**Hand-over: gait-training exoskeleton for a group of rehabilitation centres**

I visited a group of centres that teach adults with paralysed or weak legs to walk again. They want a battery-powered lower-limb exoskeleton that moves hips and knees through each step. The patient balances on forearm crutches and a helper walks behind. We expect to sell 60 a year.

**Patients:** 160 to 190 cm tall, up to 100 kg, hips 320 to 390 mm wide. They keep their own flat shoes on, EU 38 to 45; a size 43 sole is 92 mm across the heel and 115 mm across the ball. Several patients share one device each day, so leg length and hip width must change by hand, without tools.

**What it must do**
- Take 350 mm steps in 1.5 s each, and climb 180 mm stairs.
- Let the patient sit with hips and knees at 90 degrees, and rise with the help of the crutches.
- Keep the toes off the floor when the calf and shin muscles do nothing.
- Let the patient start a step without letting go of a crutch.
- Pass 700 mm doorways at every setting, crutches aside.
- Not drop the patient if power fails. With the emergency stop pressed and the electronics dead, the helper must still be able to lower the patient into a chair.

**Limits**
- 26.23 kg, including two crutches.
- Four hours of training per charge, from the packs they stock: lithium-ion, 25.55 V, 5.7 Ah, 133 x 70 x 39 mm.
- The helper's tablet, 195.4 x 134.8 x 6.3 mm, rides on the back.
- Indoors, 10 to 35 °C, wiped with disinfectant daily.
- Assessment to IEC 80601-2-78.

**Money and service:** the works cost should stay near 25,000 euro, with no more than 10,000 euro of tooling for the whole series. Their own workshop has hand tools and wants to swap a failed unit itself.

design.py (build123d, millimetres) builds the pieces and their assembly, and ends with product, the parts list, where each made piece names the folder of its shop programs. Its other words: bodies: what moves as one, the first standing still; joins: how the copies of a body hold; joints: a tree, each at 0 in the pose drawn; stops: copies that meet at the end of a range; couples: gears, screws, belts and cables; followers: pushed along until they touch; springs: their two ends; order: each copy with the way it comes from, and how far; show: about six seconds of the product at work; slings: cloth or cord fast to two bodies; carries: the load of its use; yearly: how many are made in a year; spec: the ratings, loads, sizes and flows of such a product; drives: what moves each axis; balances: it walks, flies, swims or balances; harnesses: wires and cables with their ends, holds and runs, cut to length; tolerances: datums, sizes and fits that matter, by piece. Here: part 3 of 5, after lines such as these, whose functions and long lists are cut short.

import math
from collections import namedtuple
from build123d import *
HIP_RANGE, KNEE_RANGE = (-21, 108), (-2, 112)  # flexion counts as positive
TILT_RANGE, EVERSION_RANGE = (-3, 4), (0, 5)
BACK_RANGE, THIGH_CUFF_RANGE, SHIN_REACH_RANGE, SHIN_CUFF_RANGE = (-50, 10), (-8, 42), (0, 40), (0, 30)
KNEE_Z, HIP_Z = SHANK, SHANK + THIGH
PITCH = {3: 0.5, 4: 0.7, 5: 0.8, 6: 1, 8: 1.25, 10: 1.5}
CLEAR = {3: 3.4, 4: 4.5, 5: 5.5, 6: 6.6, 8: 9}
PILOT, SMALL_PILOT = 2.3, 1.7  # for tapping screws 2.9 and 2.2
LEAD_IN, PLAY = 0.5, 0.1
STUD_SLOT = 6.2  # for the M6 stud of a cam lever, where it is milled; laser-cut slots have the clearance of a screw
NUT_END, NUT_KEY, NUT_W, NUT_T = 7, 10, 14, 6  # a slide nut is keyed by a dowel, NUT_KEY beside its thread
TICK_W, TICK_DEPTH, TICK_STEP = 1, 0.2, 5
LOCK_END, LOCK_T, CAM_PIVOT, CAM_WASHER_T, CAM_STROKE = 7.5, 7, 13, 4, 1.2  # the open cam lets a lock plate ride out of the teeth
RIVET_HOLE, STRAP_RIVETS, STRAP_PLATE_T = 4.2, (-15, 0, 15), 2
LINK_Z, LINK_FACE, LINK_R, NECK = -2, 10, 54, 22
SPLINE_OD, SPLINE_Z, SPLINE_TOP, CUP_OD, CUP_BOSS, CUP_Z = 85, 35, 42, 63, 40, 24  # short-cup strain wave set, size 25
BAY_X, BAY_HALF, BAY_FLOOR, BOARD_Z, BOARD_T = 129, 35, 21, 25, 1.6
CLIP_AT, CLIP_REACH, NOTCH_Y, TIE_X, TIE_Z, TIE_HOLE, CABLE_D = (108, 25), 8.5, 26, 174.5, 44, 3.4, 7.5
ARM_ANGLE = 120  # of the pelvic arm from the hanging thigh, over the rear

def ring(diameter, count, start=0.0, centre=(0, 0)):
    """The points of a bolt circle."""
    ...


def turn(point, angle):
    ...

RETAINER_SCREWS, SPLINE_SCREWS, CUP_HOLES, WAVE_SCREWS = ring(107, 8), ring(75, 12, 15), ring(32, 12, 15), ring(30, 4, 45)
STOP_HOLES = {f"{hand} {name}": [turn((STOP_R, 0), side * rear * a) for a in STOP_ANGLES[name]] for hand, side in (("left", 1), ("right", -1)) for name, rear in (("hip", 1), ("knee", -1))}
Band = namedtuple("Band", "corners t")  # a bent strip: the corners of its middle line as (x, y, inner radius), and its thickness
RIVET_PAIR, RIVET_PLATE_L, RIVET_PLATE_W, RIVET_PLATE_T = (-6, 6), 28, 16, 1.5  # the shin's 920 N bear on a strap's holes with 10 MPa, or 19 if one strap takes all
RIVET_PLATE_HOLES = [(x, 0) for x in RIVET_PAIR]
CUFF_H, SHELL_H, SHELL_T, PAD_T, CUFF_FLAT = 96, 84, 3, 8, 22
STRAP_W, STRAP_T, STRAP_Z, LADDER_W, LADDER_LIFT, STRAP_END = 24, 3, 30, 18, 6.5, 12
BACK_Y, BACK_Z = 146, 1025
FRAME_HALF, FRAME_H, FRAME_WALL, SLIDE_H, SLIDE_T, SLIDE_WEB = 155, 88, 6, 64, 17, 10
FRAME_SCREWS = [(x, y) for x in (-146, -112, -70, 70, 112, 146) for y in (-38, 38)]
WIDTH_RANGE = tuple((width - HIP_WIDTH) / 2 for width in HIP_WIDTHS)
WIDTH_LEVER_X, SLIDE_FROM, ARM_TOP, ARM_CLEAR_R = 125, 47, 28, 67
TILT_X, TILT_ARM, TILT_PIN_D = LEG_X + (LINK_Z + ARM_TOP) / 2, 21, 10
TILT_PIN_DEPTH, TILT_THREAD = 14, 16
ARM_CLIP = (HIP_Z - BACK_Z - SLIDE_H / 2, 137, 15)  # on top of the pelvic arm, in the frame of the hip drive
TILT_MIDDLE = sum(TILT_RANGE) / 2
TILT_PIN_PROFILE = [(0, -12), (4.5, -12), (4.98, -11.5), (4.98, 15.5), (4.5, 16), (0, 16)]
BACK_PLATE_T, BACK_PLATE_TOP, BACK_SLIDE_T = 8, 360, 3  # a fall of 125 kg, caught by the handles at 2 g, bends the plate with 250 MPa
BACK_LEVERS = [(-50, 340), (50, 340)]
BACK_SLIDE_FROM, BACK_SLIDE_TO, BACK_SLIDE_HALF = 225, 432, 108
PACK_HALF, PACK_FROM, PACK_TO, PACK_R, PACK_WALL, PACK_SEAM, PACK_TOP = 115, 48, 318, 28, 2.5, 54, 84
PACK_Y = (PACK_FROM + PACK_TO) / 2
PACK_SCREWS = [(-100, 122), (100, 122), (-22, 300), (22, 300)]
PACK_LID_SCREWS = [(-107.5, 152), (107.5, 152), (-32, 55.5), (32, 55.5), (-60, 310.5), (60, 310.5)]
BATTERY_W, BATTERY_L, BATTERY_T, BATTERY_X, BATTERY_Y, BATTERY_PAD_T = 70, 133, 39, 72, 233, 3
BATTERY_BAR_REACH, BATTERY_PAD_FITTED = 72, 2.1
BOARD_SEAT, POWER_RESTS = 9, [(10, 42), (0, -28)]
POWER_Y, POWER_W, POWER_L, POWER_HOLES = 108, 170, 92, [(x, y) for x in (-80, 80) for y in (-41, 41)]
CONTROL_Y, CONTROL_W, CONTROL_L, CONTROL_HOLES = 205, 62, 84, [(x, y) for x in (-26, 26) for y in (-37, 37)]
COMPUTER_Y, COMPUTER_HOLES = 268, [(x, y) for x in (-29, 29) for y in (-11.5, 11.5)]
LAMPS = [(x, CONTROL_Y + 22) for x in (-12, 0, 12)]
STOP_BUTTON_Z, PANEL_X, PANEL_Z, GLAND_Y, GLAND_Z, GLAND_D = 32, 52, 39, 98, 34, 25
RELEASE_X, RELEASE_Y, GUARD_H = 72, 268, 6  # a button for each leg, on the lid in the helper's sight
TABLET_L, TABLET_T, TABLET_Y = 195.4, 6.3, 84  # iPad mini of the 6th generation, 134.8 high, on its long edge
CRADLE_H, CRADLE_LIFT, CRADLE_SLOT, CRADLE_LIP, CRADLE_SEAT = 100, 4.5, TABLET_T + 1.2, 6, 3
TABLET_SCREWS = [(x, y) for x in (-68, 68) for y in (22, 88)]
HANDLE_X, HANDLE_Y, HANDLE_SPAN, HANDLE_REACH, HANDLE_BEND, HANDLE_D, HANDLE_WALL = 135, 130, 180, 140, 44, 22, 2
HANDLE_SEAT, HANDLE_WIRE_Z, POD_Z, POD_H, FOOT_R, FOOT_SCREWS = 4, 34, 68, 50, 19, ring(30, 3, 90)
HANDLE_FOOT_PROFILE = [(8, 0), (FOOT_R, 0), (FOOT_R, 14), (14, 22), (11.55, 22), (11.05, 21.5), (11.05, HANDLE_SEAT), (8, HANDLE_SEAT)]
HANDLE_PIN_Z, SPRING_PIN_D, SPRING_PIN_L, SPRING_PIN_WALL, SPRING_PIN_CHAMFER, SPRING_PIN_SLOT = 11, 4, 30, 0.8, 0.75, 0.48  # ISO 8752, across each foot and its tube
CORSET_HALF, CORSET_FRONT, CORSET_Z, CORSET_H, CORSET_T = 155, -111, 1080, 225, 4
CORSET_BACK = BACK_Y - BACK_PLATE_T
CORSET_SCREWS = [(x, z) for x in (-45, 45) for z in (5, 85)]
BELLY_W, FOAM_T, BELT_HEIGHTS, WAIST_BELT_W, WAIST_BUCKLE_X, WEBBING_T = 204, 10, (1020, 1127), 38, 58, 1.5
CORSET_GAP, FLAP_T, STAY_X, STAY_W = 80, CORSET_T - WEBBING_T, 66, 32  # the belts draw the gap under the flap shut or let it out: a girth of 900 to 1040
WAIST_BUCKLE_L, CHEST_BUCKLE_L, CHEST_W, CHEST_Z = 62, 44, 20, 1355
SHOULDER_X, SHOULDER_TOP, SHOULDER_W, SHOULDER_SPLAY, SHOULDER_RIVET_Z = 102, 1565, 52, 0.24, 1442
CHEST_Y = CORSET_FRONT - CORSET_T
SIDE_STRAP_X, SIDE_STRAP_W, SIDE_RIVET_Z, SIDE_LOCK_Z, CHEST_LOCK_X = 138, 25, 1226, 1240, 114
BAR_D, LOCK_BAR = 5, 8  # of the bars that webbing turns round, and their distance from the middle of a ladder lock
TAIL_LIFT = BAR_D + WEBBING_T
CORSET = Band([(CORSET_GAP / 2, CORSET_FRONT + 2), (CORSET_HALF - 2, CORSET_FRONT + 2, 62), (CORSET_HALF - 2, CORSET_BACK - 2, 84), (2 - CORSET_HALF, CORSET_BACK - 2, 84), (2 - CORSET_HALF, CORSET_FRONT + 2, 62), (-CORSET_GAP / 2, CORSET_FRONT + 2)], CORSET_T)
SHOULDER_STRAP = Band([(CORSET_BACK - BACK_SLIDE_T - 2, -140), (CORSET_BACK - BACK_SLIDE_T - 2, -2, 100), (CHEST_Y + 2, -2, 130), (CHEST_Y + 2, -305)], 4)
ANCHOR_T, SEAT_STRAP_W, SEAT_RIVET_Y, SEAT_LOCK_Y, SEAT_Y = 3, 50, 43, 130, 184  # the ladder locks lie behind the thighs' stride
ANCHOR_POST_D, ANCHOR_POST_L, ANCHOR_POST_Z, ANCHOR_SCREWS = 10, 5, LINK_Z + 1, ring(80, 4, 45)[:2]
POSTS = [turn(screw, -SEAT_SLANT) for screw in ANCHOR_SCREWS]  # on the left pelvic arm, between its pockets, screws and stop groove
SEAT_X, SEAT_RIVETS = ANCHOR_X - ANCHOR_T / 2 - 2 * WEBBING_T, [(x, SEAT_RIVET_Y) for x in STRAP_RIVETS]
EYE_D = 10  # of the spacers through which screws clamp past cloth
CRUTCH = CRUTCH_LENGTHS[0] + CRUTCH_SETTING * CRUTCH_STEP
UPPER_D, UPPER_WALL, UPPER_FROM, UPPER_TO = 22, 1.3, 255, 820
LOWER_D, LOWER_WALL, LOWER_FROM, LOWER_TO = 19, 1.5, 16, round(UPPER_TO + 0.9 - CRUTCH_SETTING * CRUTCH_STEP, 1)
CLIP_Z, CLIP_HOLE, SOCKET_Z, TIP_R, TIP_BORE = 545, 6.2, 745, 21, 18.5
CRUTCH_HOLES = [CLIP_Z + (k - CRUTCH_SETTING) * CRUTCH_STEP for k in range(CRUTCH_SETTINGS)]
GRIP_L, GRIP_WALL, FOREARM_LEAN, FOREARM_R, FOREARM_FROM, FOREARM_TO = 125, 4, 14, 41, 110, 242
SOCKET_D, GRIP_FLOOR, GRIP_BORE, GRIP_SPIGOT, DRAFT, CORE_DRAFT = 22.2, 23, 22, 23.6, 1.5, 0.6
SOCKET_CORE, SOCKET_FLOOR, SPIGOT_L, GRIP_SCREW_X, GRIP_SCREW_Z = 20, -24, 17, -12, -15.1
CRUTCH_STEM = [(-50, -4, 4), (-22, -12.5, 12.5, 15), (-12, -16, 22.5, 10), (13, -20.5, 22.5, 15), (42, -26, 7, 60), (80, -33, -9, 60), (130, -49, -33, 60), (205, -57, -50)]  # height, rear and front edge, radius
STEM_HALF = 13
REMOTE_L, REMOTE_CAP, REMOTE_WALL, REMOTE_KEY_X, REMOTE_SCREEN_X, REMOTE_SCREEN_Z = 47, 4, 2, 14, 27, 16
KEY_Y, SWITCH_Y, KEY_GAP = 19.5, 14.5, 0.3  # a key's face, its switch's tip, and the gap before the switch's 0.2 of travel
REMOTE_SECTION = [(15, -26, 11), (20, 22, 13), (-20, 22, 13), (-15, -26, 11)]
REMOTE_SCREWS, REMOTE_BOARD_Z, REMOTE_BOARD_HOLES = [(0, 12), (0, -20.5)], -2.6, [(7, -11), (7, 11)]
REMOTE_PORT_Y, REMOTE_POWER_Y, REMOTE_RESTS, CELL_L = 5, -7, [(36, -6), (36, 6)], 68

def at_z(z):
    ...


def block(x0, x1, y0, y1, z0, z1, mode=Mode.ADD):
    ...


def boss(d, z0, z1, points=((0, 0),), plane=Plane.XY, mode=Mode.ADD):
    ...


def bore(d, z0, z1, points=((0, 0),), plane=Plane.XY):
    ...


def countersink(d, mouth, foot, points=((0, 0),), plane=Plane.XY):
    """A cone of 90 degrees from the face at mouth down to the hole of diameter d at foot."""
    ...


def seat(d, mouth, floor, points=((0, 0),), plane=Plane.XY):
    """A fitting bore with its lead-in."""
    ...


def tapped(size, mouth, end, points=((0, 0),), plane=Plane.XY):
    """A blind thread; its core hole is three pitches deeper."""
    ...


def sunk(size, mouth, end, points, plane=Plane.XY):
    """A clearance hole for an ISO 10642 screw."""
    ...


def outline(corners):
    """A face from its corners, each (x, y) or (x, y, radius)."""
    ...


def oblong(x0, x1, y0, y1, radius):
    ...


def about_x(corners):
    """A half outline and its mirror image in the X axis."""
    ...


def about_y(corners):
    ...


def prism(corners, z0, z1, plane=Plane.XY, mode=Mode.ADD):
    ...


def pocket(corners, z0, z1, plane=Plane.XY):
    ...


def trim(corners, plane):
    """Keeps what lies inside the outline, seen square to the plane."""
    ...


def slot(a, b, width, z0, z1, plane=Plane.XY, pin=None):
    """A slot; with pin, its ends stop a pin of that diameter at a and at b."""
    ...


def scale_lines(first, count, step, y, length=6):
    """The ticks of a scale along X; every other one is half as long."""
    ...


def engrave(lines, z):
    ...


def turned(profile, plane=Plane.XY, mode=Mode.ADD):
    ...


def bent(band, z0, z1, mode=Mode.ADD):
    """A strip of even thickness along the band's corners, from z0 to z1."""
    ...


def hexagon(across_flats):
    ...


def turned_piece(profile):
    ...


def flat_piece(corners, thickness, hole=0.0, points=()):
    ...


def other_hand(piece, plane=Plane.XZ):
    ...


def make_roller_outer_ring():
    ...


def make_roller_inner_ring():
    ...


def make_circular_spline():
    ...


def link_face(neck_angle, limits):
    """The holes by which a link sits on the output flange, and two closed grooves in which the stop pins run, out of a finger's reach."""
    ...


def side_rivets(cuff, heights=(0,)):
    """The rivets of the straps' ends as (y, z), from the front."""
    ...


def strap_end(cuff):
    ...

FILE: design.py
def make_rivet_plate():
    """Clamps a plastic strap under two rivets."""
    return flat_piece(oblong(-RIVET_PLATE_L / 2, RIVET_PLATE_L / 2, -RIVET_PLATE_W / 2, RIVET_PLATE_W / 2, 6), RIVET_PLATE_T, RIVET_HOLE, RIVET_PLATE_HOLES)


def make_ladder_strap(cuff):
    x, front, tail = cuff.half + STRAP_T / 2, -cuff.depth - LADDER_LIFT - STRAP_T, 4 - cuff.half
    with BuildPart() as ladder:
        bent(Band([(x, strap_end(cuff)), (x, front + STRAP_T / 2, cuff.half - CUFF_FLAT - 4), (tail, front + STRAP_T / 2)], STRAP_T), -LADDER_W / 2, LADDER_W / 2)
        trim(oblong(tail, 200, -LADDER_W / 2, LADDER_W / 2, 6), Plane.XZ)
        teeth = [at_z(-LADDER_W / 2) * outline([(k, front), (k + 2.5, front), (k + 2.5, front + 0.8)]) for k in range(tail + 8, 24, 4)]
        extrude(teeth, amount=LADDER_W, dir=(0, 0, 1), mode=Mode.SUBTRACT)
        bore(RIVET_HOLE, 0, cuff.half + 5, [(side_rivets(cuff)[-1][0] - k * (RIVET_PAIR[1] - RIVET_PAIR[0]), 0) for k in range(2 * len(cuff.rivets))], Plane.YZ)  # a row, to shorten it
    return ladder.part

def make_buckle_frame():
    """Base, cheeks and open lever of the ratchet buckle; the ladder strap runs through along X."""
    with BuildPart() as frame:
        prism([(-24, 0), (24, 0), (31, 9, 2), (31, 13, 2), (0, 16, 80), (-30, 12, 2), (-30, 8, 2)], -15, 15, Plane.XZ)
        trim(about_x([(31, 12, 5), (0, 14.5, 90), (-30, 11.5, 5)]), Plane.XY)
        block(-40, 40, -LADDER_W / 2 - 0.3, LADDER_W / 2 + 0.3, 1, 7, Mode.SUBTRACT)
        pocket(oblong(-20, 20, -7.5, 7.5, 4), 7, 20)
        for side in (1, -1):  # windows in the lever's ends
            pocket(oblong(side * 22.5, side * 27, -6.5, 6.5, 1.5), 7, 20)
            pocket([(-20, side * 8.7, 0.8), (-5, side * 8.7, 0.8), (-7, side * 12.6, 0.8), (-19, side * 11.3, 0.8)], 8, 20)  # and in its sides
        bore(1.2, -15, 15, [(21.2, 14), (28.3, 13.3)], Plane.XZ)  # grooves beside the hinge roll
        bore(RIVET_HOLE, 0, 1, RIVET_PLATE_HOLES)
    return frame.part


def make_buckle_pawl():
    with BuildPart() as pawl:
        prism(oblong(-20, 20, -7.5, 7.5, 4), 7.5, 12.5)
        prism([(-12, 7.5), (-12, LADDER_LIFT), (-6, LADDER_LIFT), (-2, 7.5)], -7, 7, Plane.XZ)
        prism(oblong(-2, 17, -6, 6, 3), 12.5, 14.5)
    return pawl.part


# ================================================================ pelvis and back
def make_back_frame():
    with BuildPart() as frame:
        prism(oblong(-FRAME_HALF, FRAME_HALF, -FRAME_H / 2, FRAME_H / 2, 4), 0, SLIDE_T + FRAME_WALL)
        block(-FRAME_HALF, FRAME_HALF, -SLIDE_H / 2, SLIDE_H / 2, 0, SLIDE_T, Mode.SUBTRACT)
        pocket(oblong(-100, 100, -22, 22, 10), SLIDE_T + 2.5, SLIDE_T + FRAME_WALL)
        bore(STUD_SLOT, SLIDE_T, SLIDE_T + FRAME_WALL, [(side * (WIDTH_LEVER_X - x), 0) for side in (1, -1) for x in (0, NUT_KEY)])
        tapped(4, 0, 9.5, FRAME_SCREWS)
    return frame.part


SLIDE_TICKS = scale_lines(FRAME_HALF - WIDTH_RANGE[1] - TILT_X, 15, TICK_STEP, 12)


def make_width_slide():
    """Its origin is the pivot of the hip tilt; X points outward."""
    near, far = (WIDTH_LEVER_X - TILT_X - travel for travel in reversed(WIDTH_RANGE))
    swing = TILT_RANGE[1] - TILT_MIDDLE
    with BuildPart() as slide:
        prism(about_x([(17, SLIDE_H / 2, 8), (SLIDE_FROM - TILT_X, SLIDE_H / 2, 2)]), PLAY, SLIDE_T)
        trim(oblong(-300, 50, (PLAY - SLIDE_H) / 2, (SLIDE_H - PLAY) / 2, 1), Plane.XY)
        slot((near - NUT_KEY, 0), (far, 0), STUD_SLOT, 0, SLIDE_T, pin=6)
        slot((near - NUT_KEY - NUT_END, 0), (far + NUT_END, 0), NUT_W + 0.4, 0, SLIDE_T - SLIDE_WEB)
        for side in (1, -1):
            slot((SLIDE_FROM - TILT_X + 14, side * 19), (-30, side * 19), 14, 0, SLIDE_T - 5)
            slot(turn((0, side * TILT_ARM), -swing), turn((0, side * TILT_ARM), swing), 8.4, 0, SLIDE_T, pin=8)
        bore(TILT_PIN_D, 0, SLIDE_T)
        engrave(SLIDE_TICKS, SLIDE_T)
    return slide.part


def make_left_pelvic_arm():
    """In the frame of the hip drive."""
    rear, middle, centre = BACK_Y + PLAY, HIP_Z - BACK_Z, (LINK_Z + ARM_TOP) / 2
    plan = [turn((0, -NECK), ARM_ANGLE), turn((68, -NECK, 40), ARM_ANGLE), (middle + SLIDE_H / 2, rear - 14, 20), (middle + SLIDE_H / 2, rear), (middle - SLIDE_H / 2, rear), (middle - SLIDE_H / 2, rear - 34, 40),
            turn((62, NECK, 30), ARM_ANGLE), turn((0, NECK), ARM_ANGLE)]
    with BuildPart() as arm:
        with BuildSketch(at_z(LINK_Z)) as side_view:
            Circle(LINK_R)
            add(outline(plan))
            fillet(side_view.vertices().filter_by(lambda v: abs(math.hypot(v.X, v.Y) - LINK_R) < 0.01 and v.Y > 1), 9)
        extrude(amount=ARM_TOP - LINK_Z)
        bore(2 * ARM_CLEAR_R, LINK_FACE, ARM_TOP)
        pocket([(-27, 73, 7), (-58, 120, 7), (-116, 120, 7), (-54, 56, 7)], LINK_FACE - 4, ARM_TOP)  # its walls are 6 or more
        link_face(ARM_ANGLE, HIP_RANGE)
        seat(ANCHOR_POST_D + 2 * PLAY, LINK_Z, ANCHOR_POST_Z, POSTS)  # for the seat strap's anchor
        bore(5, ANCHOR_POST_Z, LINK_FACE, POSTS)
        tapped(3, ARM_CLIP[0], ARM_CLIP[0] + 7, [(ARM_CLIP[1], ARM_CLIP[2] + CLIP_REACH)], Plane.YZ)
        bore(TILT_PIN_D, -rear, TILT_PIN_DEPTH - rear, [(middle, centre)], Plane.XZ)
        tapped(8, -rear, TILT_THREAD - rear, ring(2 * TILT_ARM, 2, TILT_MIDDLE, (middle, centre)), Plane.XZ)
    return arm.part


def make_right_pelvic_arm():
    return other_hand(make_left_pelvic_arm())


def make_tilt_pin():
    return turned_piece(TILT_PIN_PROFILE)


HANDLE_FEET = [(side * HANDLE_X, y) for side in (-1, 1) for y in (HANDLE_Y, HANDLE_Y + HANDLE_SPAN)]
BACK_PLATE_SUNK = FRAME_SCREWS + [(x + u, y + v) for x, y in HANDLE_FEET for u, v in FOOT_SCREWS]
BACK_PLATE_TAPPED = PACK_SCREWS + [(x, CORSET_Z - BACK_Z + z) for x, z in CORSET_SCREWS]
BACK_PLATE_DRILLED = {CLEAR[6]: [(x, y - key) for x, y in BACK_LEVERS for key in (0, NUT_KEY)], RIVET_HOLE: [(side * SIDE_STRAP_X, SIDE_RIVET_Z - BACK_Z) for side in (1, -1)]}


def make_back_plate():
    with BuildPart() as plate:
        prism(about_y([(FRAME_HALF, -FRAME_H / 2, 4), (FRAME_HALF, BACK_PLATE_TOP - 28, 20), (80, BACK_PLATE_TOP, 30)]), -BACK_PLATE_T, 0)
        for window in (oblong(-56, 56, -30, 44, 16), about_y([(82, 68, 16), (92, 133, 16)]), about_y([(100, 147, 20), (118, 230, 60), (112, 292, 20)]), oblong(-34, 34, 312, 348, 12)):
            pocket(window, -BACK_PLATE_T, 0)
        for side in (1, -1):
            pocket(oblong(side * 76, side * 132, -24, 24, 12), -BACK_PLATE_T, 0)
            slot((side * 78, 322), (side * 98, 320), 26, -BACK_PLATE_T, 0)
        sunk(4, -BACK_PLATE_T, 0, BACK_PLATE_SUNK)
        bore(4, -BACK_PLATE_T, 0, BACK_PLATE_TAPPED)
        for d, points in BACK_PLATE_DRILLED.items():
            bore(d, -BACK_PLATE_T, 0, points)
    return plate.part


SHOULDER_RIVETS = [SHOULDER_X - SHOULDER_SPLAY * SHOULDER_STRAP.corners[0][0] + off for off in STRAP_RIVETS]


def make_back_slide():
    with BuildPart() as slide:
        prism(about_y([(70, BACK_SLIDE_FROM, 20), (BACK_SLIDE_HALF, 330, 80), (BACK_SLIDE_HALF, BACK_SLIDE_TO, 16)]), 0, BACK_SLIDE_T)
        for x, y in BACK_LEVERS:
            slot((x, y - BACK_RANGE[1] - NUT_KEY), (x, y - BACK_RANGE[0]), CLEAR[6], 0, BACK_SLIDE_T, pin=6)
        pocket(oblong(-28, 28, BACK_SLIDE_FROM + 20, BACK_SLIDE_TO - 40, 14), 0, BACK_SLIDE_T)
        bore(RIVET_HOLE, 0, BACK_SLIDE_T, [(side * x, SHOULDER_RIVET_Z - BACK_Z) for x in SHOULDER_RIVETS for side in (1, -1)])
    return slide.part


def make_back_pad():
    with BuildPart() as pad:
        prism(about_y([(68, BACK_SLIDE_FROM + 2, 20), (BACK_SLIDE_HALF - 2, 330, 80), (BACK_SLIDE_HALF - 2, 398, 12)]), 0, FOAM_T)
        for x, y in BACK_LEVERS:
            slot((x, y - BACK_RANGE[1] - NUT_KEY - NUT_END), (x, BACK_SLIDE_TO), NUT_W + 2, 0, FOAM_T)
    return pad.part


def pack_outline(inset):
    return oblong(inset - PACK_HALF, PACK_HALF - inset, PACK_FROM + inset, PACK_TO - inset, PACK_R - min(inset, 8))


def moved(points, y):
    return [(u, y + v) for u, v in points]


BATTERY_BAR_SCREWS = [(side * BATTERY_X, BATTERY_Y + end * BATTERY_BAR_REACH) for side in (1, -1) for end in (1, -1)]


def lid_posts(z0, z1):
    """The posts of the lid's screws, each webbed to the wall beside it."""
    for x, y in PACK_LID_SCREWS:
        angle = 90 - math.copysign(90, x) if abs(x) > PACK_HALF - PACK_R else math.copysign(90, y - PACK_Y)
        prism(about_x([(6, 5), (-5, 5, 4.5)]), z0, z1, Plane(Pos(x, y) * Rot(Z=angle)))


def make_pack_base():
    boards = moved(POWER_HOLES, POWER_Y) + moved(CONTROL_HOLES, CONTROL_Y)
    bar_seat = PACK_WALL + BATTERY_T + 2 * BATTERY_PAD_FITTED
    with BuildPart() as base:
        prism(pack_outline(0), 0, PACK_SEAM)
        pocket(pack_outline(PACK_WALL), PACK_WALL, PACK_SEAM)
        for x in (-BATTERY_X, BATTERY_X):  # battery trays
            for more, mode in ((2.3, Mode.ADD), (0.3, Mode.SUBTRACT)):
                prism(oblong(x - BATTERY_W / 2 - more, x + BATTERY_W / 2 + more, BATTERY_Y - BATTERY_L / 2 - more, BATTERY_Y + BATTERY_L / 2 + more, more + 1), PACK_WALL, 24, mode=mode)
        boss(9, PACK_WALL, bar_seat, BATTERY_BAR_SCREWS)
        lid_posts(PACK_WALL, PACK_SEAM)
        boss(7, PACK_WALL, BOARD_SEAT, boards + moved(POWER_RESTS, POWER_Y))
        boss(5.5, PACK_WALL, BOARD_SEAT, moved(COMPUTER_HOLES, COMPUTER_Y))
        bore(PILOT, bar_seat - 9, bar_seat, BATTERY_BAR_SCREWS)
        bore(PILOT, PACK_SEAM - 9, PACK_SEAM, PACK_LID_SCREWS)
        bore(PILOT, 0, BOARD_SEAT, boards)
        bore(SMALL_PILOT, 0, BOARD_SEAT, moved(COMPUTER_HOLES, COMPUTER_Y))
        bore(CLEAR[4], 0, PACK_WALL, PACK_SCREWS)
        bore(16.2, -PACK_TO, PACK_WALL - PACK_TO, [(0, STOP_BUTTON_Z)], Plane.XZ)  # emergency stop, 16 mm
        bore(16.2, -PACK_FROM, -PACK_FROM - PACK_WALL, [(-PANEL_X, PANEL_Z)], Plane.XZ)  # GX16 charging socket
        bore(12.2, -PACK_FROM, -PACK_FROM - PACK_WALL, [(PANEL_X, PANEL_Z)], Plane.XZ)  # power button, 12 mm
        for side in (1, -1):
            bore(GLAND_D + 0.3, side * (PACK_HALF - PACK_WALL), side * PACK_HALF, [(GLAND_Y, GLAND_Z)], Plane.YZ)  # M25 gland; the leg's plug passes the hole
            bore(6, side * (PACK_HALF - PACK_WALL), side * PACK_HALF, [(HANDLE_Y, HANDLE_WIRE_Z)], Plane.YZ)
    return base.part


def pack_dome(wall, mode):
    sections = ((PACK_SEAM, 0), (PACK_SEAM + 12, 2), (PACK_SEAM + 23 - wall / 2, 9), (PACK_TOP - wall, 24 - wall))
    loft([at_z(z) * outline(pack_outline(inset + wall)) for z, inset in sections], mode=mode)


def make_pack_lid():
    with BuildPart() as posts:
        lid_posts(PACK_SEAM, PACK_TOP)
        pack_dome(PACK_WALL / 2, Mode.INTERSECT)
    with BuildPart() as lid:
        pack_dome(0, Mode.ADD)
        pack_dome(PACK_WALL, Mode.SUBTRACT)
        add(posts.part)
        bore(3.2, PACK_SEAM, PACK_TOP, PACK_LID_SCREWS)
        bore(6.2, PACK_SEAM + 2.5, PACK_TOP, PACK_LID_SCREWS)
        boss(8, PACK_TOP - 9, PACK_TOP - 1, moved(TABLET_SCREWS, TABLET_Y) + LAMPS)
        bore(PILOT, PACK_TOP - 9, PACK_TOP, moved(TABLET_SCREWS, TABLET_Y))
        bore(5.2, PACK_TOP - 9, PACK_TOP, LAMPS)
        releases = [(side * RELEASE_X, RELEASE_Y) for side in (1, -1)]
        bore(12.2, PACK_TOP - PACK_WALL, PACK_TOP, releases)
        for d, mode in ((24, Mode.ADD), (19, Mode.SUBTRACT)):  # collars guard the brake releases
            boss(d, PACK_TOP, PACK_TOP + GUARD_H, releases, mode=mode)
        for y in (*range(84, 104, 7), *range(254, 280, 7)):  # vents, which also let the sounder out
            slot((-45, y), (45, y), 2.5, PACK_TOP - 5, PACK_TOP)
            prism([(y + 3.5, PACK_TOP), (y + 1.5, PACK_TOP), (y - 1.5, PACK_TOP + 2.2), (y - 1.5, PACK_TOP + 3.6)], -48, 48, Plane.YZ)  # its hood sheds drips
    return lid.part


def make_tablet_mount():
    """A cradle, open at the top. The tablet drops in to its floor, and two tongues press it against the lips."""
    half, back = TABLET_L / 2 + 0.5, CRADLE_LIFT + PACK_WALL
    front = back + CRADLE_SLOT
    with BuildPart() as mount:
        prism(oblong(-half - PACK_WALL, half + PACK_WALL, -PACK_WALL, CRADLE_H, 3), CRADLE_LIFT, front + PACK_WALL)
        pocket(oblong(-half, half, 0, 2 * CRADLE_H, 1), back, front)
        pocket(oblong(CRADLE_LIP - half, half - CRADLE_LIP, CRADLE_LIP, 2 * CRADLE_H, 8), front, front + PACK_WALL)
        pocket(oblong(-59, 59, 12, 2 * CRADLE_H, 10), CRADLE_LIFT, back)
        for x in (15 - half, half - 15):
            block(x - 7, x + 7, 44, 80, CRADLE_LIFT, back, Mode.SUBTRACT)
            prism([(80, CRADLE_LIFT), (80, back), (62, back), (49, front - TABLET_T + 1.8, 4), (45, back), (45, CRADLE_LIFT)], x - 6, x + 6, Plane.YZ)
        boss(10, 0, back, TABLET_SCREWS)
        bore(3.2, 0, back, TABLET_SCREWS)
        bore(6.2, CRADLE_SEAT, back, TABLET_SCREWS)
    return mount.part


def make_battery_bar():
    return flat_piece(oblong(-6, 6, -BATTERY_BAR_REACH - 5, BATTERY_BAR_REACH + 5, 4), 2, 3.4, [(0, -BATTERY_BAR_REACH), (0, BATTERY_BAR_REACH)])


def make_battery_pad():
    return flat_piece(oblong(-25, 25, -55, 55, 5), BATTERY_PAD_T)


def make_battery():
    with BuildPart() as battery:
        prism(oblong(-BATTERY_L / 2, BATTERY_L / 2, 0, BATTERY_T, 9), -BATTERY_W / 2, BATTERY_W / 2, Plane.YZ)
    return battery.part


def make_power_board():
    return flat_piece(oblong(-POWER_W / 2, POWER_W / 2, -POWER_L / 2, POWER_L / 2, 3), BOARD_T, 3.2, POWER_HOLES)


def make_controller():
    return flat_piece(oblong(-CONTROL_W / 2, CONTROL_W / 2, -CONTROL_L / 2, CONTROL_L / 2, 3), BOARD_T, 3.2, CONTROL_HOLES)


def make_computer():
    with BuildPart() as computer:
        prism(oblong(-32.5, 32.5, -15, 15, 3), 0, BOARD_T)
        bore(2.7, 0, BOARD_T, COMPUTER_HOLES)
        block(-22, -7, -6, 9, BOARD_T, 3)  # processor
        block(-3, 9, -3, 9, BOARD_T, 3.4)  # radio
        block(11, 21, -11, -6, BOARD_T, 6)  # socket
    return computer.part


def make_handle():
    """Lies in the plane X = 0; its legs stand along Z. The lower leg is drilled through for the button's wire."""
    with BuildPart() as handle:
        with BuildLine(Plane.YZ):
            FilletPolyline((0, HANDLE_SEAT), (0, HANDLE_REACH), (HANDLE_SPAN, HANDLE_REACH), (HANDLE_SPAN, HANDLE_SEAT), radius=HANDLE_BEND)
        with BuildSketch(at_z(HANDLE_SEAT)):
            Circle(HANDLE_D / 2)
            Circle(HANDLE_D / 2 - HANDLE_WALL, mode=Mode.SUBTRACT)
        sweep()
        bore(6, -HANDLE_D, HANDLE_D, [(0, HANDLE_WIRE_Z)], Plane.YZ)
        bore(8, -HANDLE_SPAN, -HANDLE_SPAN - HANDLE_D, [(0, POD_Z)], Plane.XZ)
        bore(SPRING_PIN_D, -HANDLE_D, HANDLE_D, [(y, HANDLE_PIN_Z) for y in (0, HANDLE_SPAN)], Plane.YZ)
    return handle.part


def make_handle_foot():
    with BuildPart() as foot:
        turned(HANDLE_FOOT_PROFILE)
        tapped(4, 0, 9.5, FOOT_SCREWS)
        bore(SPRING_PIN_D, -HANDLE_D, HANDLE_D, [(0, HANDLE_PIN_Z)], Plane.YZ)
    return foot.part


def make_spring_pin():
    """As it sits in its hole, with its slot toward -Y."""
    with BuildPart() as pin:
        with Locations((0, 0, -SPRING_PIN_L / 2)):
            Cylinder(SPRING_PIN_D / 2, SPRING_PIN_L)
            chamfer(pin.edges().filter_by(GeomType.CIRCLE), SPRING_PIN_CHAMFER, 0.5 * SPRING_PIN_WALL)
            Cylinder(SPRING_PIN_D / 2 - SPRING_PIN_WALL, SPRING_PIN_L, mode=Mode.SUBTRACT)
        with Locations((0, -SPRING_PIN_D / 2, -SPRING_PIN_L / 2)):
            Box(SPRING_PIN_SLOT, SPRING_PIN_D, SPRING_PIN_L, mode=Mode.SUBTRACT)
    return pin.part


def make_handle_grip():
    half = HANDLE_SPAN / 2 - HANDLE_BEND - 1
    return turned_piece([(HANDLE_D / 2, -half), (14, -half, 2), (16, 0, 300), (14, half, 2), (HANDLE_D / 2, half)])


def make_button_pod():
    """Sits astride the handle, whose axis is X."""
    with BuildPart() as pod:
        loft([at_z(z) * outline(oblong(-x, x, -y, y, y - 2)) for z, x, y in ((0, 22, 14), (POD_H, 14, 13))])
        bore(20, 0, POD_H - PACK_WALL)
        bore(12.2, 0, POD_H)
        bore(HANDLE_D + 0.2, -30, 30, plane=Plane.YZ)
    return pod.part


def make_panel_nut(thread, across_flats):
    with BuildPart() as nut:
        prism(hexagon(across_flats), -PACK_WALL - 3, -PACK_WALL)
        bore(thread, -10, 0)
    return nut.part


def make_button_body():
    return turned_piece([(0, -18), (5, -18), (5, -12), (6, -12), (6, 0), (7, 0), (7, 1.5, 0.8), (4.5, 1.5), (4.5, -3), (0, -3)])


def make_stop_body():
    with BuildPart() as body:
        turned([(0, -28), (7.5, -28), (7.5, -10), (8, -10), (8, 0), (10, 0), (10, 5), (6, 5), (6, -4), (0, -4)])
    return body.part


def make_stop_head():
    return turned_piece([(0, 0), (6, 0), (6, 13), (15, 13, 1), (15, 25, 5), (0, 27)])


def make_charging_socket():
    return turned_piece([(0, -12), (8, -12), (8, 0), (9.5, 0), (9.5, 2), (8, 2), (8, 7), (6.3, 7), (6.3, -2), (0, -2)])


def make_gland():
    with BuildPart() as gland:
        turned([(0, -10), (GLAND_D / 2, -10), (GLAND_D / 2, 0), (14, 0), (14, 16, 3), (0, 16)])
        prism(hexagon(30), 0, 9)
        bore(CABLE_D, -10, 16)
    return gland.part


def make_cam_stud(length):
    """Stud and cross pin of a cam lever; its thrust washer bears on z = 0."""
    with BuildPart() as stud:
        turned([(0, -length), (2.5, -length), (3, 0.5 - length), (3, CAM_PIVOT), (0, CAM_PIVOT)])
        boss(8, -8, 8, [(0, CAM_PIVOT)], Plane.XZ)
    return stud.part


def make_cam_washer():
    return turned_piece([(3.1, 0), (9, 0), (9, CAM_WASHER_T, 1), (3.1, CAM_WASHER_T)])


def make_cam_lever():
    with BuildPart() as lever:
        boss(2 * (CAM_PIVOT - CAM_STROKE - CAM_WASHER_T), -8, 8, [(0, CAM_PIVOT - CAM_STROKE)], Plane.XZ)
        prism([(0, CAM_PIVOT), (22, 17, 30), (56, 10, 1.5), (57, 14, 1.5), (22, 22.5, 40), (0, 19.4)], -8, 8, Plane.XZ)
        trim(about_x([(58, 5.5, 4), (12, 8), (-10, 8)]), Plane.XY)
        block(-10, 5, -3.2, 3.2, 0, 17.5, Mode.SUBTRACT)
        bore(8.1, -8, 8, [(0, CAM_PIVOT)], Plane.XZ)
    return lever.part


# ================================================================ corset and straps
def make_corset():
    with BuildPart() as corset:
        bent(CORSET, -CORSET_H / 2, CORSET_H / 2)
        bore(EYE_D + 0.2, -CORSET_BACK, CORSET_T - CORSET_BACK, CORSET_SCREWS, Plane.XZ)
    return corset.part


def make_corset_plate():
    with BuildPart() as plate:
        prism(oblong(-60, 60, -90, 100, 15), 0, 2)
        for low, high in ((-70, -5), (15, 80)):
            pocket(oblong(-32, 32, low, high, 12), 0, 2)
        bore(CLEAR[4], 0, 2, CORSET_SCREWS)
    return plate.part


def make_lumbar_pad():
    return flat_piece(oblong(-64, 64, -100, 106, 20), FOAM_T, 10, CORSET_SCREWS)


def make_belly_flap():
    return flat_piece(oblong(-BELLY_W / 2, BELLY_W / 2, -CORSET_H / 2, CORSET_H / 2, 14), FLAP_T)


def make_belly_pad():
    return flat_piece(oblong(-85, 85, -100, 100, 20), FOAM_T)


def round_the_bar(x, way, face=CHEST_Y):
    """The turn of a webbing that comes along a face in the direction way and goes back round a buckle's bar at x."""
    y, turn_x = face - WEBBING_T / 2, x + way * TAIL_LIFT / 2
    return [(turn_x, y, WEBBING_T), (turn_x, y - TAIL_LIFT, WEBBING_T)]


def sewn_loop(x, way, lap, face=CHEST_Y):
    """The same, with the end laid back on the webbing and sewn down as far as lap from the bar."""
    y = face - WEBBING_T / 2
    return [*round_the_bar(x, way, face), (x - way * 4, y - TAIL_LIFT, 3), (x - way * 12, y - WEBBING_T - PLAY, 3), (x - way * lap, y - WEBBING_T - PLAY)]


def belt_band(side):
    """The long belt is sewn round the socket's bar; the short one is drawn through the tongue's ladder lock by its tail."""
    x, y, bar, r = side * (CORSET_HALF + WEBBING_T / 2), CHEST_Y - WEBBING_T / 2, WAIST_BUCKLE_X + side * WAIST_BUCKLE_L / 2, 53
    tail = [*round_the_bar(bar, -1), (x + TAIL_LIFT, y - TAIL_LIFT, r + TAIL_LIFT), (x + TAIL_LIFT, -40)]
    return Band([(x, 48), (x, y, r), *(tail if side > 0 else sewn_loop(bar, 1, 36))], WEBBING_T)


def tab_band(length):
    """The doubled webbing that holds a ladder lock, from the lock's middle."""
    return Band([(length, -WEBBING_T / 2), *sewn_loop(LOCK_BAR, -1, length - LOCK_BAR, 0)], WEBBING_T)


def side_band():
    """Its tail draws the shoulder strap down, by 150 for the shortest wearer."""
    bend, back = [(y, z, r) for z, y, r in round_the_bar(SIDE_LOCK_Z - LOCK_BAR - SIDE_RIVET_Z, 1)], CORSET_BACK - WEBBING_T / 2
    return Band([(back, 18), (back, -24, 10), (bend[0][0], -24, 18), *bend, (bend[1][0], -72)], WEBBING_T)


def seat_band():
    """Both ends run through ladder locks, whose tails follow the hip width"""
    x, y, r = SEAT_X + WEBBING_T / 2, SEAT_LOCK_Y + LOCK_BAR - TAIL_LIFT / 2, 32
    return Band(about_y([(x - 80, SEAT_Y + TAIL_LIFT), (x + TAIL_LIFT, SEAT_Y + TAIL_LIFT, r + TAIL_LIFT), (x + TAIL_LIFT, y, WEBBING_T), (x, y, WEBBING_T), (x, SEAT_Y, r)]), WEBBING_T)


CHEST_STRAP = Band([*reversed(sewn_loop(CHEST_BUCKLE_L / 2, -1, 36)), *round_the_bar(CHEST_LOCK_X - LOCK_BAR, 1), (CHEST_LOCK_X - 48, CHEST_Y - WEBBING_T / 2 - TAIL_LIFT)], WEBBING_T)
SHOULDER_TAB, CHEST_TAB, SEAT_TAB = tab_band(58), tab_band(40), tab_band(SEAT_LOCK_Y - SEAT_RIVET_Y + 17)


def webbing(band, width):
    with BuildPart() as strap:
        bent(band, -width / 2, width / 2)
    return strap.part


def make_short_belt():
    return webbing(belt_band(1), WAIST_BELT_W)


def make_long_belt():
    return webbing(belt_band(-1), WAIST_BELT_W)


def make_chest_strap():
    return webbing(CHEST_STRAP, CHEST_W)


def make_shoulder_tab():
    return webbing(SHOULDER_TAB, SIDE_STRAP_W)


def make_chest_tab():
    return webbing(CHEST_TAB, CHEST_W)


def make_seat_tab():
    end, half = SEAT_TAB.corners[0][0], SEAT_STRAP_W / 2
    with BuildPart() as tab:
        bent(SEAT_TAB, -half, half)
        for side in (1, -1):
            pocket([(end, side * half), (end - 8, side * half), (end, side * (half - 8))], -TAIL_LIFT, TAIL_LIFT, Plane.XZ)  # clear of the anchor's screws
        bore(RIVET_HOLE, 0, TAIL_LIFT, [(SEAT_LOCK_Y - SEAT_RIVET_Y, z) for z in STRAP_RIVETS], Plane.XZ)
    return tab.part


def make_strap_plate():
    """Clamps a strap's whole width under its rivets."""
    return flat_piece(oblong(-SEAT_STRAP_W / 2, SEAT_STRAP_W / 2, -9, 9, 4), STRAP_PLATE_T, RIVET_HOLE, [(x, 0) for x in STRAP_RIVETS])


def make_chest_tail():
    return flat_piece(oblong(-CHEST_W / 2, CHEST_W / 2, -115, CHEST_W / 2, 2), WEBBING_T)


def make_belly_band():
    """Stiffening tape across the belly pad, between and beside the belts."""
    return flat_piece(oblong(STAY_W / 2 - STAY_X, STAY_X - STAY_W / 2, -12.5, 12.5, 2), WEBBING_T)


def make_belly_stay():
    return flat_piece(oblong(-STAY_W / 2, STAY_W / 2, -CORSET_H / 2, CORSET_H / 2, 2), WEBBING_T)


def make_left_shoulder_strap():
    """X is rearward, Y up from the shoulder's top, Z outward from the wearer's middle."""
    with BuildPart() as former:
        prism([(y, z, *[r + SHOULDER_STRAP.t / 2 for r in bend]) for y, z, *bend in SHOULDER_STRAP.corners], 0, 200)
        trim([(y, SHOULDER_X - SHOULDER_SPLAY * y + edge * SHOULDER_W / 2) for y, edge in ((-150, -1), (150, -1), (150, 1), (-150, 1))], Plane.XZ)
    middle = Shell(former.faces().filter_by(lambda f: abs(f.normal_at().Z) < 0.01 and f.normal_at().Y > -0.01))
    with BuildPart() as strap:
        add([Solid.thicken(middle, side * SHOULDER_STRAP.t / 2) for side in (1, -1)])
        bore(RIVET_HOLE, 100, 150, [(SHOULDER_RIVET_Z - SHOULDER_TOP, x) for x in SHOULDER_RIVETS], Plane.YZ)
    return strap.part


def make_right_shoulder_strap():
    return other_hand(make_left_shoulder_strap(), Plane.XY)


def make_side_strap():
    with BuildPart() as strap:
        bent(side_band(), -SIDE_STRAP_W / 2, SIDE_STRAP_W / 2)
        bore(RIVET_HOLE, 100, 150, plane=Plane.YZ)
    return strap.part


def make_strap_anchor():
    """Its origin is the hip's axis. It lies within the pelvic arm's hub, so that nothing swings past under it."""
    with BuildPart() as anchor:
        prism(about_y([(37, 19, 8), (37, 36, 20), (19, 52, 20)]), 0, ANCHOR_T)
        bore(CLEAR[5], 0, ANCHOR_T, ANCHOR_SCREWS)
        bore(RIVET_HOLE, 0, ANCHOR_T, SEAT_RIVETS)
    return anchor.part


def make_seat_strap():
    return webbing(seat_band(), SEAT_STRAP_W)


def buckle_eye(length, width, way, lip=False):
    """The end of a buckle: two cheeks and the bar that the webbing turns round. A ladder lock's lip pinches the tail."""
    x = way * length / 2
    prism(oblong(x - BAR_D / 2, x + BAR_D / 2, WEBBING_T, TAIL_LIFT, WEBBING_T), -width / 2 - 1, width / 2 + 1, Plane.XZ)
    for side in (1, -1):
        prism(oblong(x - way * 10, x + way * (10 if lip else 4), side * (width / 2 + 0.5), side * (width / 2 + 4), 1), 0, 8)
    if lip:
        prism(oblong(x + way * 5.5, x + way * 9, TAIL_LIFT + WEBBING_T - 0.3, 10.5, 0.8), -width / 2 - 4, width / 2 + 4, Plane.XZ)


def make_ladder_lock(width):
    with BuildPart() as lock:
        buckle_eye(2 * LOCK_BAR, width, 1)
        buckle_eye(2 * LOCK_BAR, width, -1, lip=True)
    return lock.part


def make_buckle_socket(length, width):
    with BuildPart() as socket:
        prism(oblong(6 - length / 2, length / 2 - 12, -width / 2 - 4, width / 2 + 4, 3), 0, 11)
        block(10 - length / 2, length / 2, -width / 2 - 1, width / 2 + 1, 2, 9, Mode.SUBTRACT)
        bore(length / 3.5, 0, 11, [(-5, side * (width / 2 + 4)) for side in (1, -1)])
        buckle_eye(length, width, -1)
    return socket.part


def make_buckle_tongue(length, width):
    with BuildPart() as tongue:
        prism(oblong(length / 2 - 12, length / 2 - 6, -width / 2 - 4, width / 2 + 4, 2), 0, 11)
        for y0, y1 in ((-width / 2 - 1, 4 - width / 2), (-2, 2), (width / 2 - 4, width / 2 + 1)):
            block(12 - length / 2, length / 2 - 12, y0, y1, 2, 9)
        buckle_eye(length, width, 1, lip=width == WAIST_BELT_W)
    return tongue.part


# ================================================================ crutches and remote
def make_upper_tube():
    with BuildPart() as tube:
        boss(UPPER_D, UPPER_FROM, UPPER_TO)
        bore(UPPER_D - 2 * UPPER_WALL, UPPER_FROM, UPPER_TO)
        bore(CLIP_HOLE, -UPPER_D, UPPER_D, [(0, CLIP_Z)], Plane.XZ)
    return tube.part


def make_lower_tube():
    with BuildPart() as tube:
        boss(LOWER_D, LOWER_FROM, LOWER_TO)
        bore(LOWER_D - 2 * LOWER_WALL, LOWER_FROM, LOWER_TO)
        bore(CLIP_HOLE, -LOWER_D, LOWER_D, [(0, z) for z in CRUTCH_HOLES], Plane.XZ)
    return tube.part


def make_crutch_collar():
    return turned_piece([(LOWER_D / 2 + 0.15, -10), (12, -10, 1), (14, -2, 4), (14, 20, 2), (UPPER_D / 2 + 0.1, 20), (UPPER_D / 2 + 0.1, 0), (LOWER_D / 2 + 0.15, 0)])


def make_crutch_tip():
    return turned_piece([(0, 0), (TIP_R, 0, 5), (TIP_R, 16, 3), (17, 20), (18, 26, 3), (14.5, 34, 8), (14.5, 56, 3), (TIP_BORE / 2, 56), (TIP_BORE / 2, LOWER_FROM), (0, LOWER_FROM)])


def make_crutch_clip():
    """A spring collar whose pin passes through both tubes."""
    with BuildPart() as clip:
        boss(UPPER_D + 3, -6, 6)
        bore(UPPER_D, -6, 6)
        block(-20, 20, -20, -3, -6, 6, Mode.SUBTRACT)
        bore(6, -UPPER_D, 0, plane=Plane.XZ)
    return clip.part


def make_crutch_pin():
    with BuildPart() as pin:
        prism(oblong(-5, 5, UPPER_D / 2 + 1.5, UPPER_D / 2 + 7, 2), -8, 8)
        boss(6, -UPPER_D / 2 - 3, UPPER_D / 2, plane=Plane.XZ)
    return pin.part


FOREARM = Plane(Rot(Y=-FOREARM_LEAN))


def core(d, tip, root):
    """Profile of a mould's core with its draft; d is at its tip."""
    return [(0, tip), (d / 2, tip), (d / 2 + abs(root - tip) * math.tan(math.radians(CORE_DRAFT)), root), (0, root)]

def socket_room():
    """It leaves a rib across the socket's floor, which stops the lower tube."""
    with BuildPart() as room:
        turned(core(SOCKET_CORE, SOCKET_FLOOR, SOCKET_Z - CRUTCH - 40))
        pocket(about_y([(1.2, UPPER_TO - CRUTCH), (1.5, SOCKET_FLOOR + 1)]), -SOCKET_D, SOCKET_D, Plane.XZ)
    return room.part


def forearm_section(wall):
    """The open cuff, whose wings flare a little."""
    return about_x([(240, FOREARM_R + wall + 5), (-1 - wall, FOREARM_R + wall, FOREARM_R + wall - 1)])


def forearm_room():
    with BuildPart() as room:
        prism(forearm_section(0), 0, 2 * FOREARM_TO, FOREARM)
        trim([(-200, FOREARM_FROM + 10), (200, FOREARM_FROM - 10), (200, FOREARM_TO + 20), (-200, FOREARM_TO + 10)], Plane.XZ)
    return room.part


def crutch_moulding():
    """Socket, grip, ribbed stem and open cuff in one moulding; the origin lies where grip and shaft cross."""
    room, socket = forearm_room(), socket_room()
    with BuildPart() as cuff:
        prism(forearm_section(GRIP_WALL), FOREARM_FROM, FOREARM_TO + 5, FOREARM)
        side_view = [turn(p, FOREARM_LEAN) for p in ((-8, 122), (4, 140, 30), (74, 186, 30), (74, FOREARM_TO, 30), (-8, FOREARM_TO))]
        extrude(Plane.XZ * outline(side_view), amount=60, dir=(0, -1, 0), taper=DRAFT, mode=Mode.INTERSECT)
        x, z = turn((42, 212), FOREARM_LEAN)
        turned(core(23, 0, 60), Plane.XZ.shift_origin((x, 0, z)), Mode.SUBTRACT)
    with BuildPart() as handle:
        extrude(Plane.XZ * outline([(front, z, *r) for z, _, front, *r in CRUTCH_STEM] + [(rear, z, *r) for z, rear, _, *r in reversed(CRUTCH_STEM)]), amount=STEM_HALF, taper=DRAFT)
        fillet(handle.edges().group_by(Axis.Y)[0], 2)
        extrude(Plane.XZ.offset(GRIP_WALL / 2) * outline(oblong(-80, 0, CRUTCH_STEM[-2][0] + 2, FOREARM_TO, 1)), amount=STEM_HALF, taper=-DRAFT, mode=Mode.SUBTRACT)
        add(cuff.part)
        mirror(about=Plane.XZ)
        turned([(0, SOCKET_Z - CRUTCH), (14.5, SOCKET_Z - CRUTCH, 1), (14.5, SOCKET_FLOOR + GRIP_WALL - 0.5, 4), (0, SOCKET_FLOOR + GRIP_WALL - 0.5)])
        turned([(0, 17), (10, 17), (14.5, 22, 6), (16, 70, 300), (15, GRIP_L - 8, 4), (19, GRIP_L - 3.5, 1.5), (19, GRIP_L, 1.5), (0, GRIP_L)], Plane.YZ)
        for plane in (Plane.XZ.offset(GRIP_WALL / 2), Plane.ZX.offset(GRIP_WALL / 2)):  # cored out between ribs
            for (z0, rear0, front0, *_), (z1, rear1, front1, *_) in zip(CRUTCH_STEM[1:-2], CRUTCH_STEM[2:-1]):
                cell = [(rear0 + GRIP_WALL, z0 + 1.5), (front0 - GRIP_WALL, z0 + 1.5), (front1 - GRIP_WALL, z1 - 1.5), (rear1 + GRIP_WALL, z1 - 1.5)]
                with BuildSketch(plane):
                    add(outline([(*tuple(plane.to_local_coords(Vector(x, 0, z)))[:2], 1.5) for x, z in cell]))
                extrude(amount=STEM_HALF + 1, taper=-DRAFT, mode=Mode.SUBTRACT)
        add(room, mode=Mode.SUBTRACT)
        turned(core(GRIP_BORE, GRIP_FLOOR, GRIP_L), Plane.YZ, Mode.SUBTRACT)  # room for the remote's cell
        add(socket, mode=Mode.SUBTRACT)
    return handle.part


def make_crutch_handle():
    moulding, shoulder = crutch_moulding(), UPPER_TO - CRUTCH
    with BuildPart() as handle:
        add(moulding)
        turned([(0, SOCKET_Z - CRUTCH), (SOCKET_D / 2, SOCKET_Z - CRUTCH), (SOCKET_D / 2, shoulder), (0, shoulder + SOCKET_D / 2 / math.tan(math.radians(59)))], mode=Mode.SUBTRACT)
        bore(2.4, -20, 0, [(GRIP_L + GRIP_SCREW_X, 0)])  # for the screw of its end plug, whose place the remote takes
    return handle.part


def make_grip_plug():
    with BuildPart() as end:
        turned([(0, 0), (5, 0), (5, -SPIGOT_L), (GRIP_SPIGOT / 2, -SPIGOT_L), (GRIP_SPIGOT / 2, 0), (14, 0), (14, 2.5, 2), (0, 2.5)])
        bore(SMALL_PILOT, -20, 0, [(GRIP_SCREW_X, 0)])
    return end.part


def remote_section(inset):
    return [(y - math.copysign(inset, y), z - math.copysign(inset, z), r - inset) for y, z, r in REMOTE_SECTION]


def remote_shell(side):
    """side: 1 for the upper half, -1 for the lower. The seam steps down near the front."""
    with BuildPart() as shell:
        prism(remote_section(0), 0, REMOTE_L, Plane.YZ)
        pocket(remote_section(REMOTE_WALL), REMOTE_WALL, REMOTE_L, Plane.YZ)
        boss(GRIP_SPIGOT, -SPIGOT_L, 0, plane=Plane.YZ)  # spigot in the grip
        bore(10, -SPIGOT_L, REMOTE_WALL, plane=Plane.YZ)
        bore(SMALL_PILOT, -20, 0, [(GRIP_SCREW_X, 0)])
        y, z = REMOTE_SCREWS[side < 0]
        block(REMOTE_L - 6, REMOTE_L, y - 3, y + 3, z - side * 3, 21 if side > 0 else -25)
        bore(SMALL_PILOT, REMOTE_L - 6, REMOTE_L, [(y, z)], Plane.YZ)
        if side > 0:
            window = lambda more: oblong(REMOTE_SCREEN_X - 10 - more, REMOTE_SCREEN_X + 10 + more, -12 - more, 12 + more, 3 + more)
            prism(window(1.5), REMOTE_SCREEN_Z, REMOTE_SCREEN_Z + 4)
            trim(remote_section(0), Plane.YZ)
            pocket(window(0), REMOTE_SCREEN_Z, REMOTE_SCREEN_Z + 4)
            loft([at_z(REMOTE_SCREEN_Z + 4 + more) * outline(window(more)) for more in (0, 3)], mode=Mode.SUBTRACT)  # the display lies in a notch with sloping sides
        else:
            boss(5, -20, REMOTE_BOARD_Z, REMOTE_BOARD_HOLES)
            boss(4, -25, REMOTE_BOARD_Z, REMOTE_RESTS)
            bore(SMALL_PILOT, REMOTE_BOARD_Z - 6, REMOTE_BOARD_Z, REMOTE_BOARD_HOLES)
        for way in (1, -1):  # bezels of the run and mode keys
            boss(17, way * 16.2, way * KEY_Y, [(REMOTE_KEY_X, 0)], Plane.XZ)
            face = shell.faces().sort_by(Axis.Y)[0 if way > 0 else -1]
            chamfer(face.edges(), 2.5, 0.7, reference=face)
            bore(11, way * 14, way * KEY_Y, [(REMOTE_KEY_X, 0)], Plane.XZ)
        trim([(-20, 0), (37, 0), (39, -2), (60, -2), (60, side * 40), (-20, side * 40)], Plane.XZ)
    return shell.part


def make_remote_top():
    return remote_shell(1)


def make_remote_bottom():
    return remote_shell(-1)


def make_remote_cap():
    with BuildPart() as cap:
        prism(REMOTE_SECTION, 0, REMOTE_CAP)
        fillet(cap.edges().group_by(Axis.Z)[-1], 2.5)
        bore(2.4, 0, REMOTE_CAP, REMOTE_SCREWS)
        bore(4.8, 1.5, REMOTE_CAP, REMOTE_SCREWS)
        bore(5, 0, REMOTE_CAP, [(REMOTE_POWER_Y, 0)])
        countersink(5, REMOTE_CAP, REMOTE_CAP - 1.3, [(REMOTE_POWER_Y, 0)])  # a dish round the power key
        slot((REMOTE_PORT_Y - 3, 0.6), (REMOTE_PORT_Y + 3, 0.6), 3.8, 0, REMOTE_CAP)  # USB-C
        slot((REMOTE_PORT_Y - 3, 0.6), (REMOTE_PORT_Y + 3, 0.6), 6.6, 1, REMOTE_CAP)
        bore(2.5, 0, REMOTE_CAP, [(REMOTE_PORT_Y, 6.3)])  # charging lamp
        slot((REMOTE_PORT_Y, 2), (REMOTE_PORT_Y, 6.3), 4.2, REMOTE_CAP - 1, REMOTE_CAP)
    return cap.part


def make_remote_board():
    return flat_piece(oblong(3, REMOTE_L - KEY_GAP, -SWITCH_Y, SWITCH_Y, 1), BOARD_T, 2.5, REMOTE_BOARD_HOLES)


def make_remote_display():
    return flat_piece(oblong(-9.9, 9.9, -11.9, 11.9, 3), 4)


def make_remote_key(d, reach):
    """Its skirt is bonded in the shell; a web lets the cap give, so that the pip presses the switch."""
    r = d / 2 - 0.05
    return turned_piece([(0, -reach), (0.7, -reach), (0.7, 1 - reach), (0.55 * r, 1.5 - reach), (0.55 * r, -0.4), (r - 0.5, -0.4), (r - 0.5, -3), (r, -3), (r, 0), (0.8 * r, 0), (0.8 * r, 1, 0.8), (0, 1)])


# ================================================================ standard parts
def make_screw(kind, d, length):
    """kind: cap (ISO 4762), button (ISO 7380), sunk (ISO 10642), set (ISO 4026) or tapping."""
    r, tip = d / 2, 0.12 * d
    cap = {3: 2.75, 4: 3.5, 5: 4.25, 6: 5, 8: 6.5}.get(d)
    head = {"cap": [(r, 0), (cap, 0), (cap, d)], "button": [(r, 0), (0.95 * d, 0), (0.95 * d, 0.12 * d), (0.75 * d, 0.38 * d), (0.42 * d, 0.55 * d)], "sunk": [(r, -0.62 * d), (1.12 * d, 0)],
            "set": [(r, 0)], "tapping": [(r, 0), (0.95 * d, 0), (0.95 * d, 0.48 * d), (0.62 * d, 0.83 * d)]}[kind]
    point = [(0.1 * d, -length), (r, 0.8 * d - length)] if kind == "tapping" else [(r - tip, -length), (r, tip - length)]
    top = head[-1][1]
    with BuildPart() as screw:
        turned([(0, -length), *point, *head, (0, top)])
        pocket(hexagon({"cap": 0.8, "set": 0.5}.get(kind, 0.62) * d), top - 0.45 * d, top)
    return screw.part


def make_pin(d, length):
    return turned_piece([(0, 0), (d / 2 - 0.3, 0), (d / 2, 0.6), (d / 2, length - 0.6), (d / 2 - 0.3, length), (0, length)])


def make_tubular_rivet(grip):
    """As set: an oval head, and a rolled end."""
    return turned_piece([(0, 0.8 - grip), (1.8, -grip - 0.8), (2.6, -grip - 0.8), (3, -grip), (2, -grip), (2, 0), (3.5, 0), (3.5, 0.3), (1.5, 1.1), (0, 1.1)])


def make_rivet(grip):
    return turned_piece([(0, -grip - 2.4), (2.2, -grip - 1.7), (3.5, -grip), (2, -grip), (2, 0), (3.5, 0), (2.2, 1.7), (0, 2.4)])


# ================================================================ list of pieces
PIECES, SHAPES = {}, {}
ALLOY, MACHINING_ALLOY, SHEET_ALLOY, STAINLESS = "aluminium 7075-T6", "aluminium 6061-T6", "aluminium 5052-H32", "stainless steel 304"
BLACK, COVER_BLACK, CLOTH, BLUE = "black anodised", "#17181a plastic", "#202022 fabric", "#12a5cf anodised"


def made(material, finish, *names):
    for name in names:
        folder = name.lower().replace(" ", "_")
        PIECES[name], SHAPES[name] = {"folder": folder, "material": material, "finish": finish}, (globals()[f"make_{folder}"],)


def bought(name, what, *shape, **words):
    PIECES[name], SHAPES[name] = {"bought": what, **words}, shape


def threads(d, points, z0, z1, male=False, pitch=None):
    return [{"male": male, "d": d, "pitch": pitch or PITCH[d], "from": [x, y, z0], "to": [x, y, z1]} for x, y in points]


ORIGIN = [(0, 0)]
made(ALLOY, BLACK, "Drive housing", "Output hub", "Output flange", *(f"{name.capitalize()} retainer" for name in STOP_HOLES), "Motor plate", "Rail seat", "Thigh slider", "Lock plate", "Left knee link", "Right knee link", "Shank bar", "Shank lock",
     "Left shank strut", "Right shank strut", "Left foot bracket", "Right foot bracket", "Left foot plate", "Right foot plate", "Back frame", "Back plate", "Width slide", "Left pelvic arm", "Right pelvic arm",
     "Left thigh carrier", "Right thigh carrier", "Carrier block", "Shin carrier", "Carrier keeper", "Thigh cuff shell", "Shin cuff shell", "Cuff plate")
made(ALLOY, "aluminium", "Front rail", "Rear rail")
made(MACHINING_ALLOY, BLACK, "Back slide", "Thigh plate", "Corset plate", "Strap anchor", "Strap plate", "Rivet plate", "Battery bar", "Handle", "Handle foot")
made(SHEET_ALLOY, BLACK, "Thigh shield")
made("stainless steel 303", "stainless steel", "Input shaft", "Motor shaft", "Idler eccentric", "Encoder rod", "Tilt pin")
made("alloy steel 42CrMo4", "nickel", "Ankle link", "Ankle pin")
made(STAINLESS, "stainless steel", "Slide nut")
made("brass C360", "brass", "Ankle plunger")
made("spring steel", "steel", "Ankle spring")
made("PA12", COVER_BLACK, "Hip cover", "Knee cover", "Hip lid", "Knee lid", "Cable boot", "Thigh cuff liner", "Shin cuff liner", "Left foot tray", "Right foot tray", "Pack base", "Pack lid", "Tablet mount", "Button pod",
     "Remote top", "Remote bottom", "Remote cap")
made("rubber NR", "black rubber", "Tread")
made("PP", COVER_BLACK, "Thigh buckle strap", "Shin buckle strap", "Ankle buckle strap", "Toe buckle strap")
made("fabric", CLOTH, "Corset", "Left shoulder strap", "Right shoulder strap", "Seat strap", "Thigh cuff pad", "Shin cuff pad", "Belly flap", "Short belt", "Long belt", "Chest strap", "Chest tail", "Belly band", "Belly stay", "Side strap",
     "Shoulder tab", "Chest tab", "Seat tab")
made("foam", "#202022 foam", "Battery pad", "Back pad", "Lumbar pad", "Belly pad")
made("silicone", "grey rubber", "Heat pad")
made("FR4", "green", "Motor module", "Encoder board", "Power board", "Controller", "Remote board")

ROLLER = "crossed roller bearing RB7013, 70 x 100 x 13, 27.7 kN"
REDUCER = "strain wave reducer, short cup component set 25, 100 to 1, 47 N m rated, 110 N m peak, 184 N m momentary"
MOTOR = "frameless torque motor 60 x 10, bore 33, 0.5 N m, 1.4 N m peak, 4000 rpm, 24 V winding"  # without Hall sensors: the encoder on its shaft commutates it
BRAKE = "spring-applied brake 0.8 N m, 24 V 7 W, thin type, 56 x 14"  # holds 112 N m at the joint, and with the gears' friction slips at 165, before the reducer is harmed
CAM_LEVER, RATCHET = "cam clamping lever M6 x {}, lever 57, stroke 1.2", "ratchet buckle for 18 mm ladder strap"
STOP_BUTTON, PUSH_BUTTON = "emergency stop button for a 16 mm hole, mushroom 30, twist release, 2 NC and 1 NO, 3 A", "sealed push button for a 12 mm hole, {}, 2 A"
SOCKET, GLAND = "GX16 charging socket, 2 poles, solder cups, 7 A", "split cable gland M25 x 1.5 with split nut, for a finished cable of 7 to 8 mm, nylon"
FOREARM_CRUTCH = "forearm crutch with open cuff and hollow grip, 740 to 940 in ten steps, 130 kg, blue"
STEEL, NYLON = {"material": "bearing steel", "finish": "ground steel"}, {"material": "PA6", "finish": "black plastic"}
bought("Roller outer ring", ROLLER, make_roller_outer_ring, grams=200, **STEEL)
bought("Roller inner ring", ROLLER, make_roller_inner_ring, grams=150, **STEEL)
bought("Circular spline", REDUCER, make_circular_spline, grams=125, threads=threads(3, SPLINE_SCREWS, SPLINE_TOP, SPLINE_Z), **STEEL)
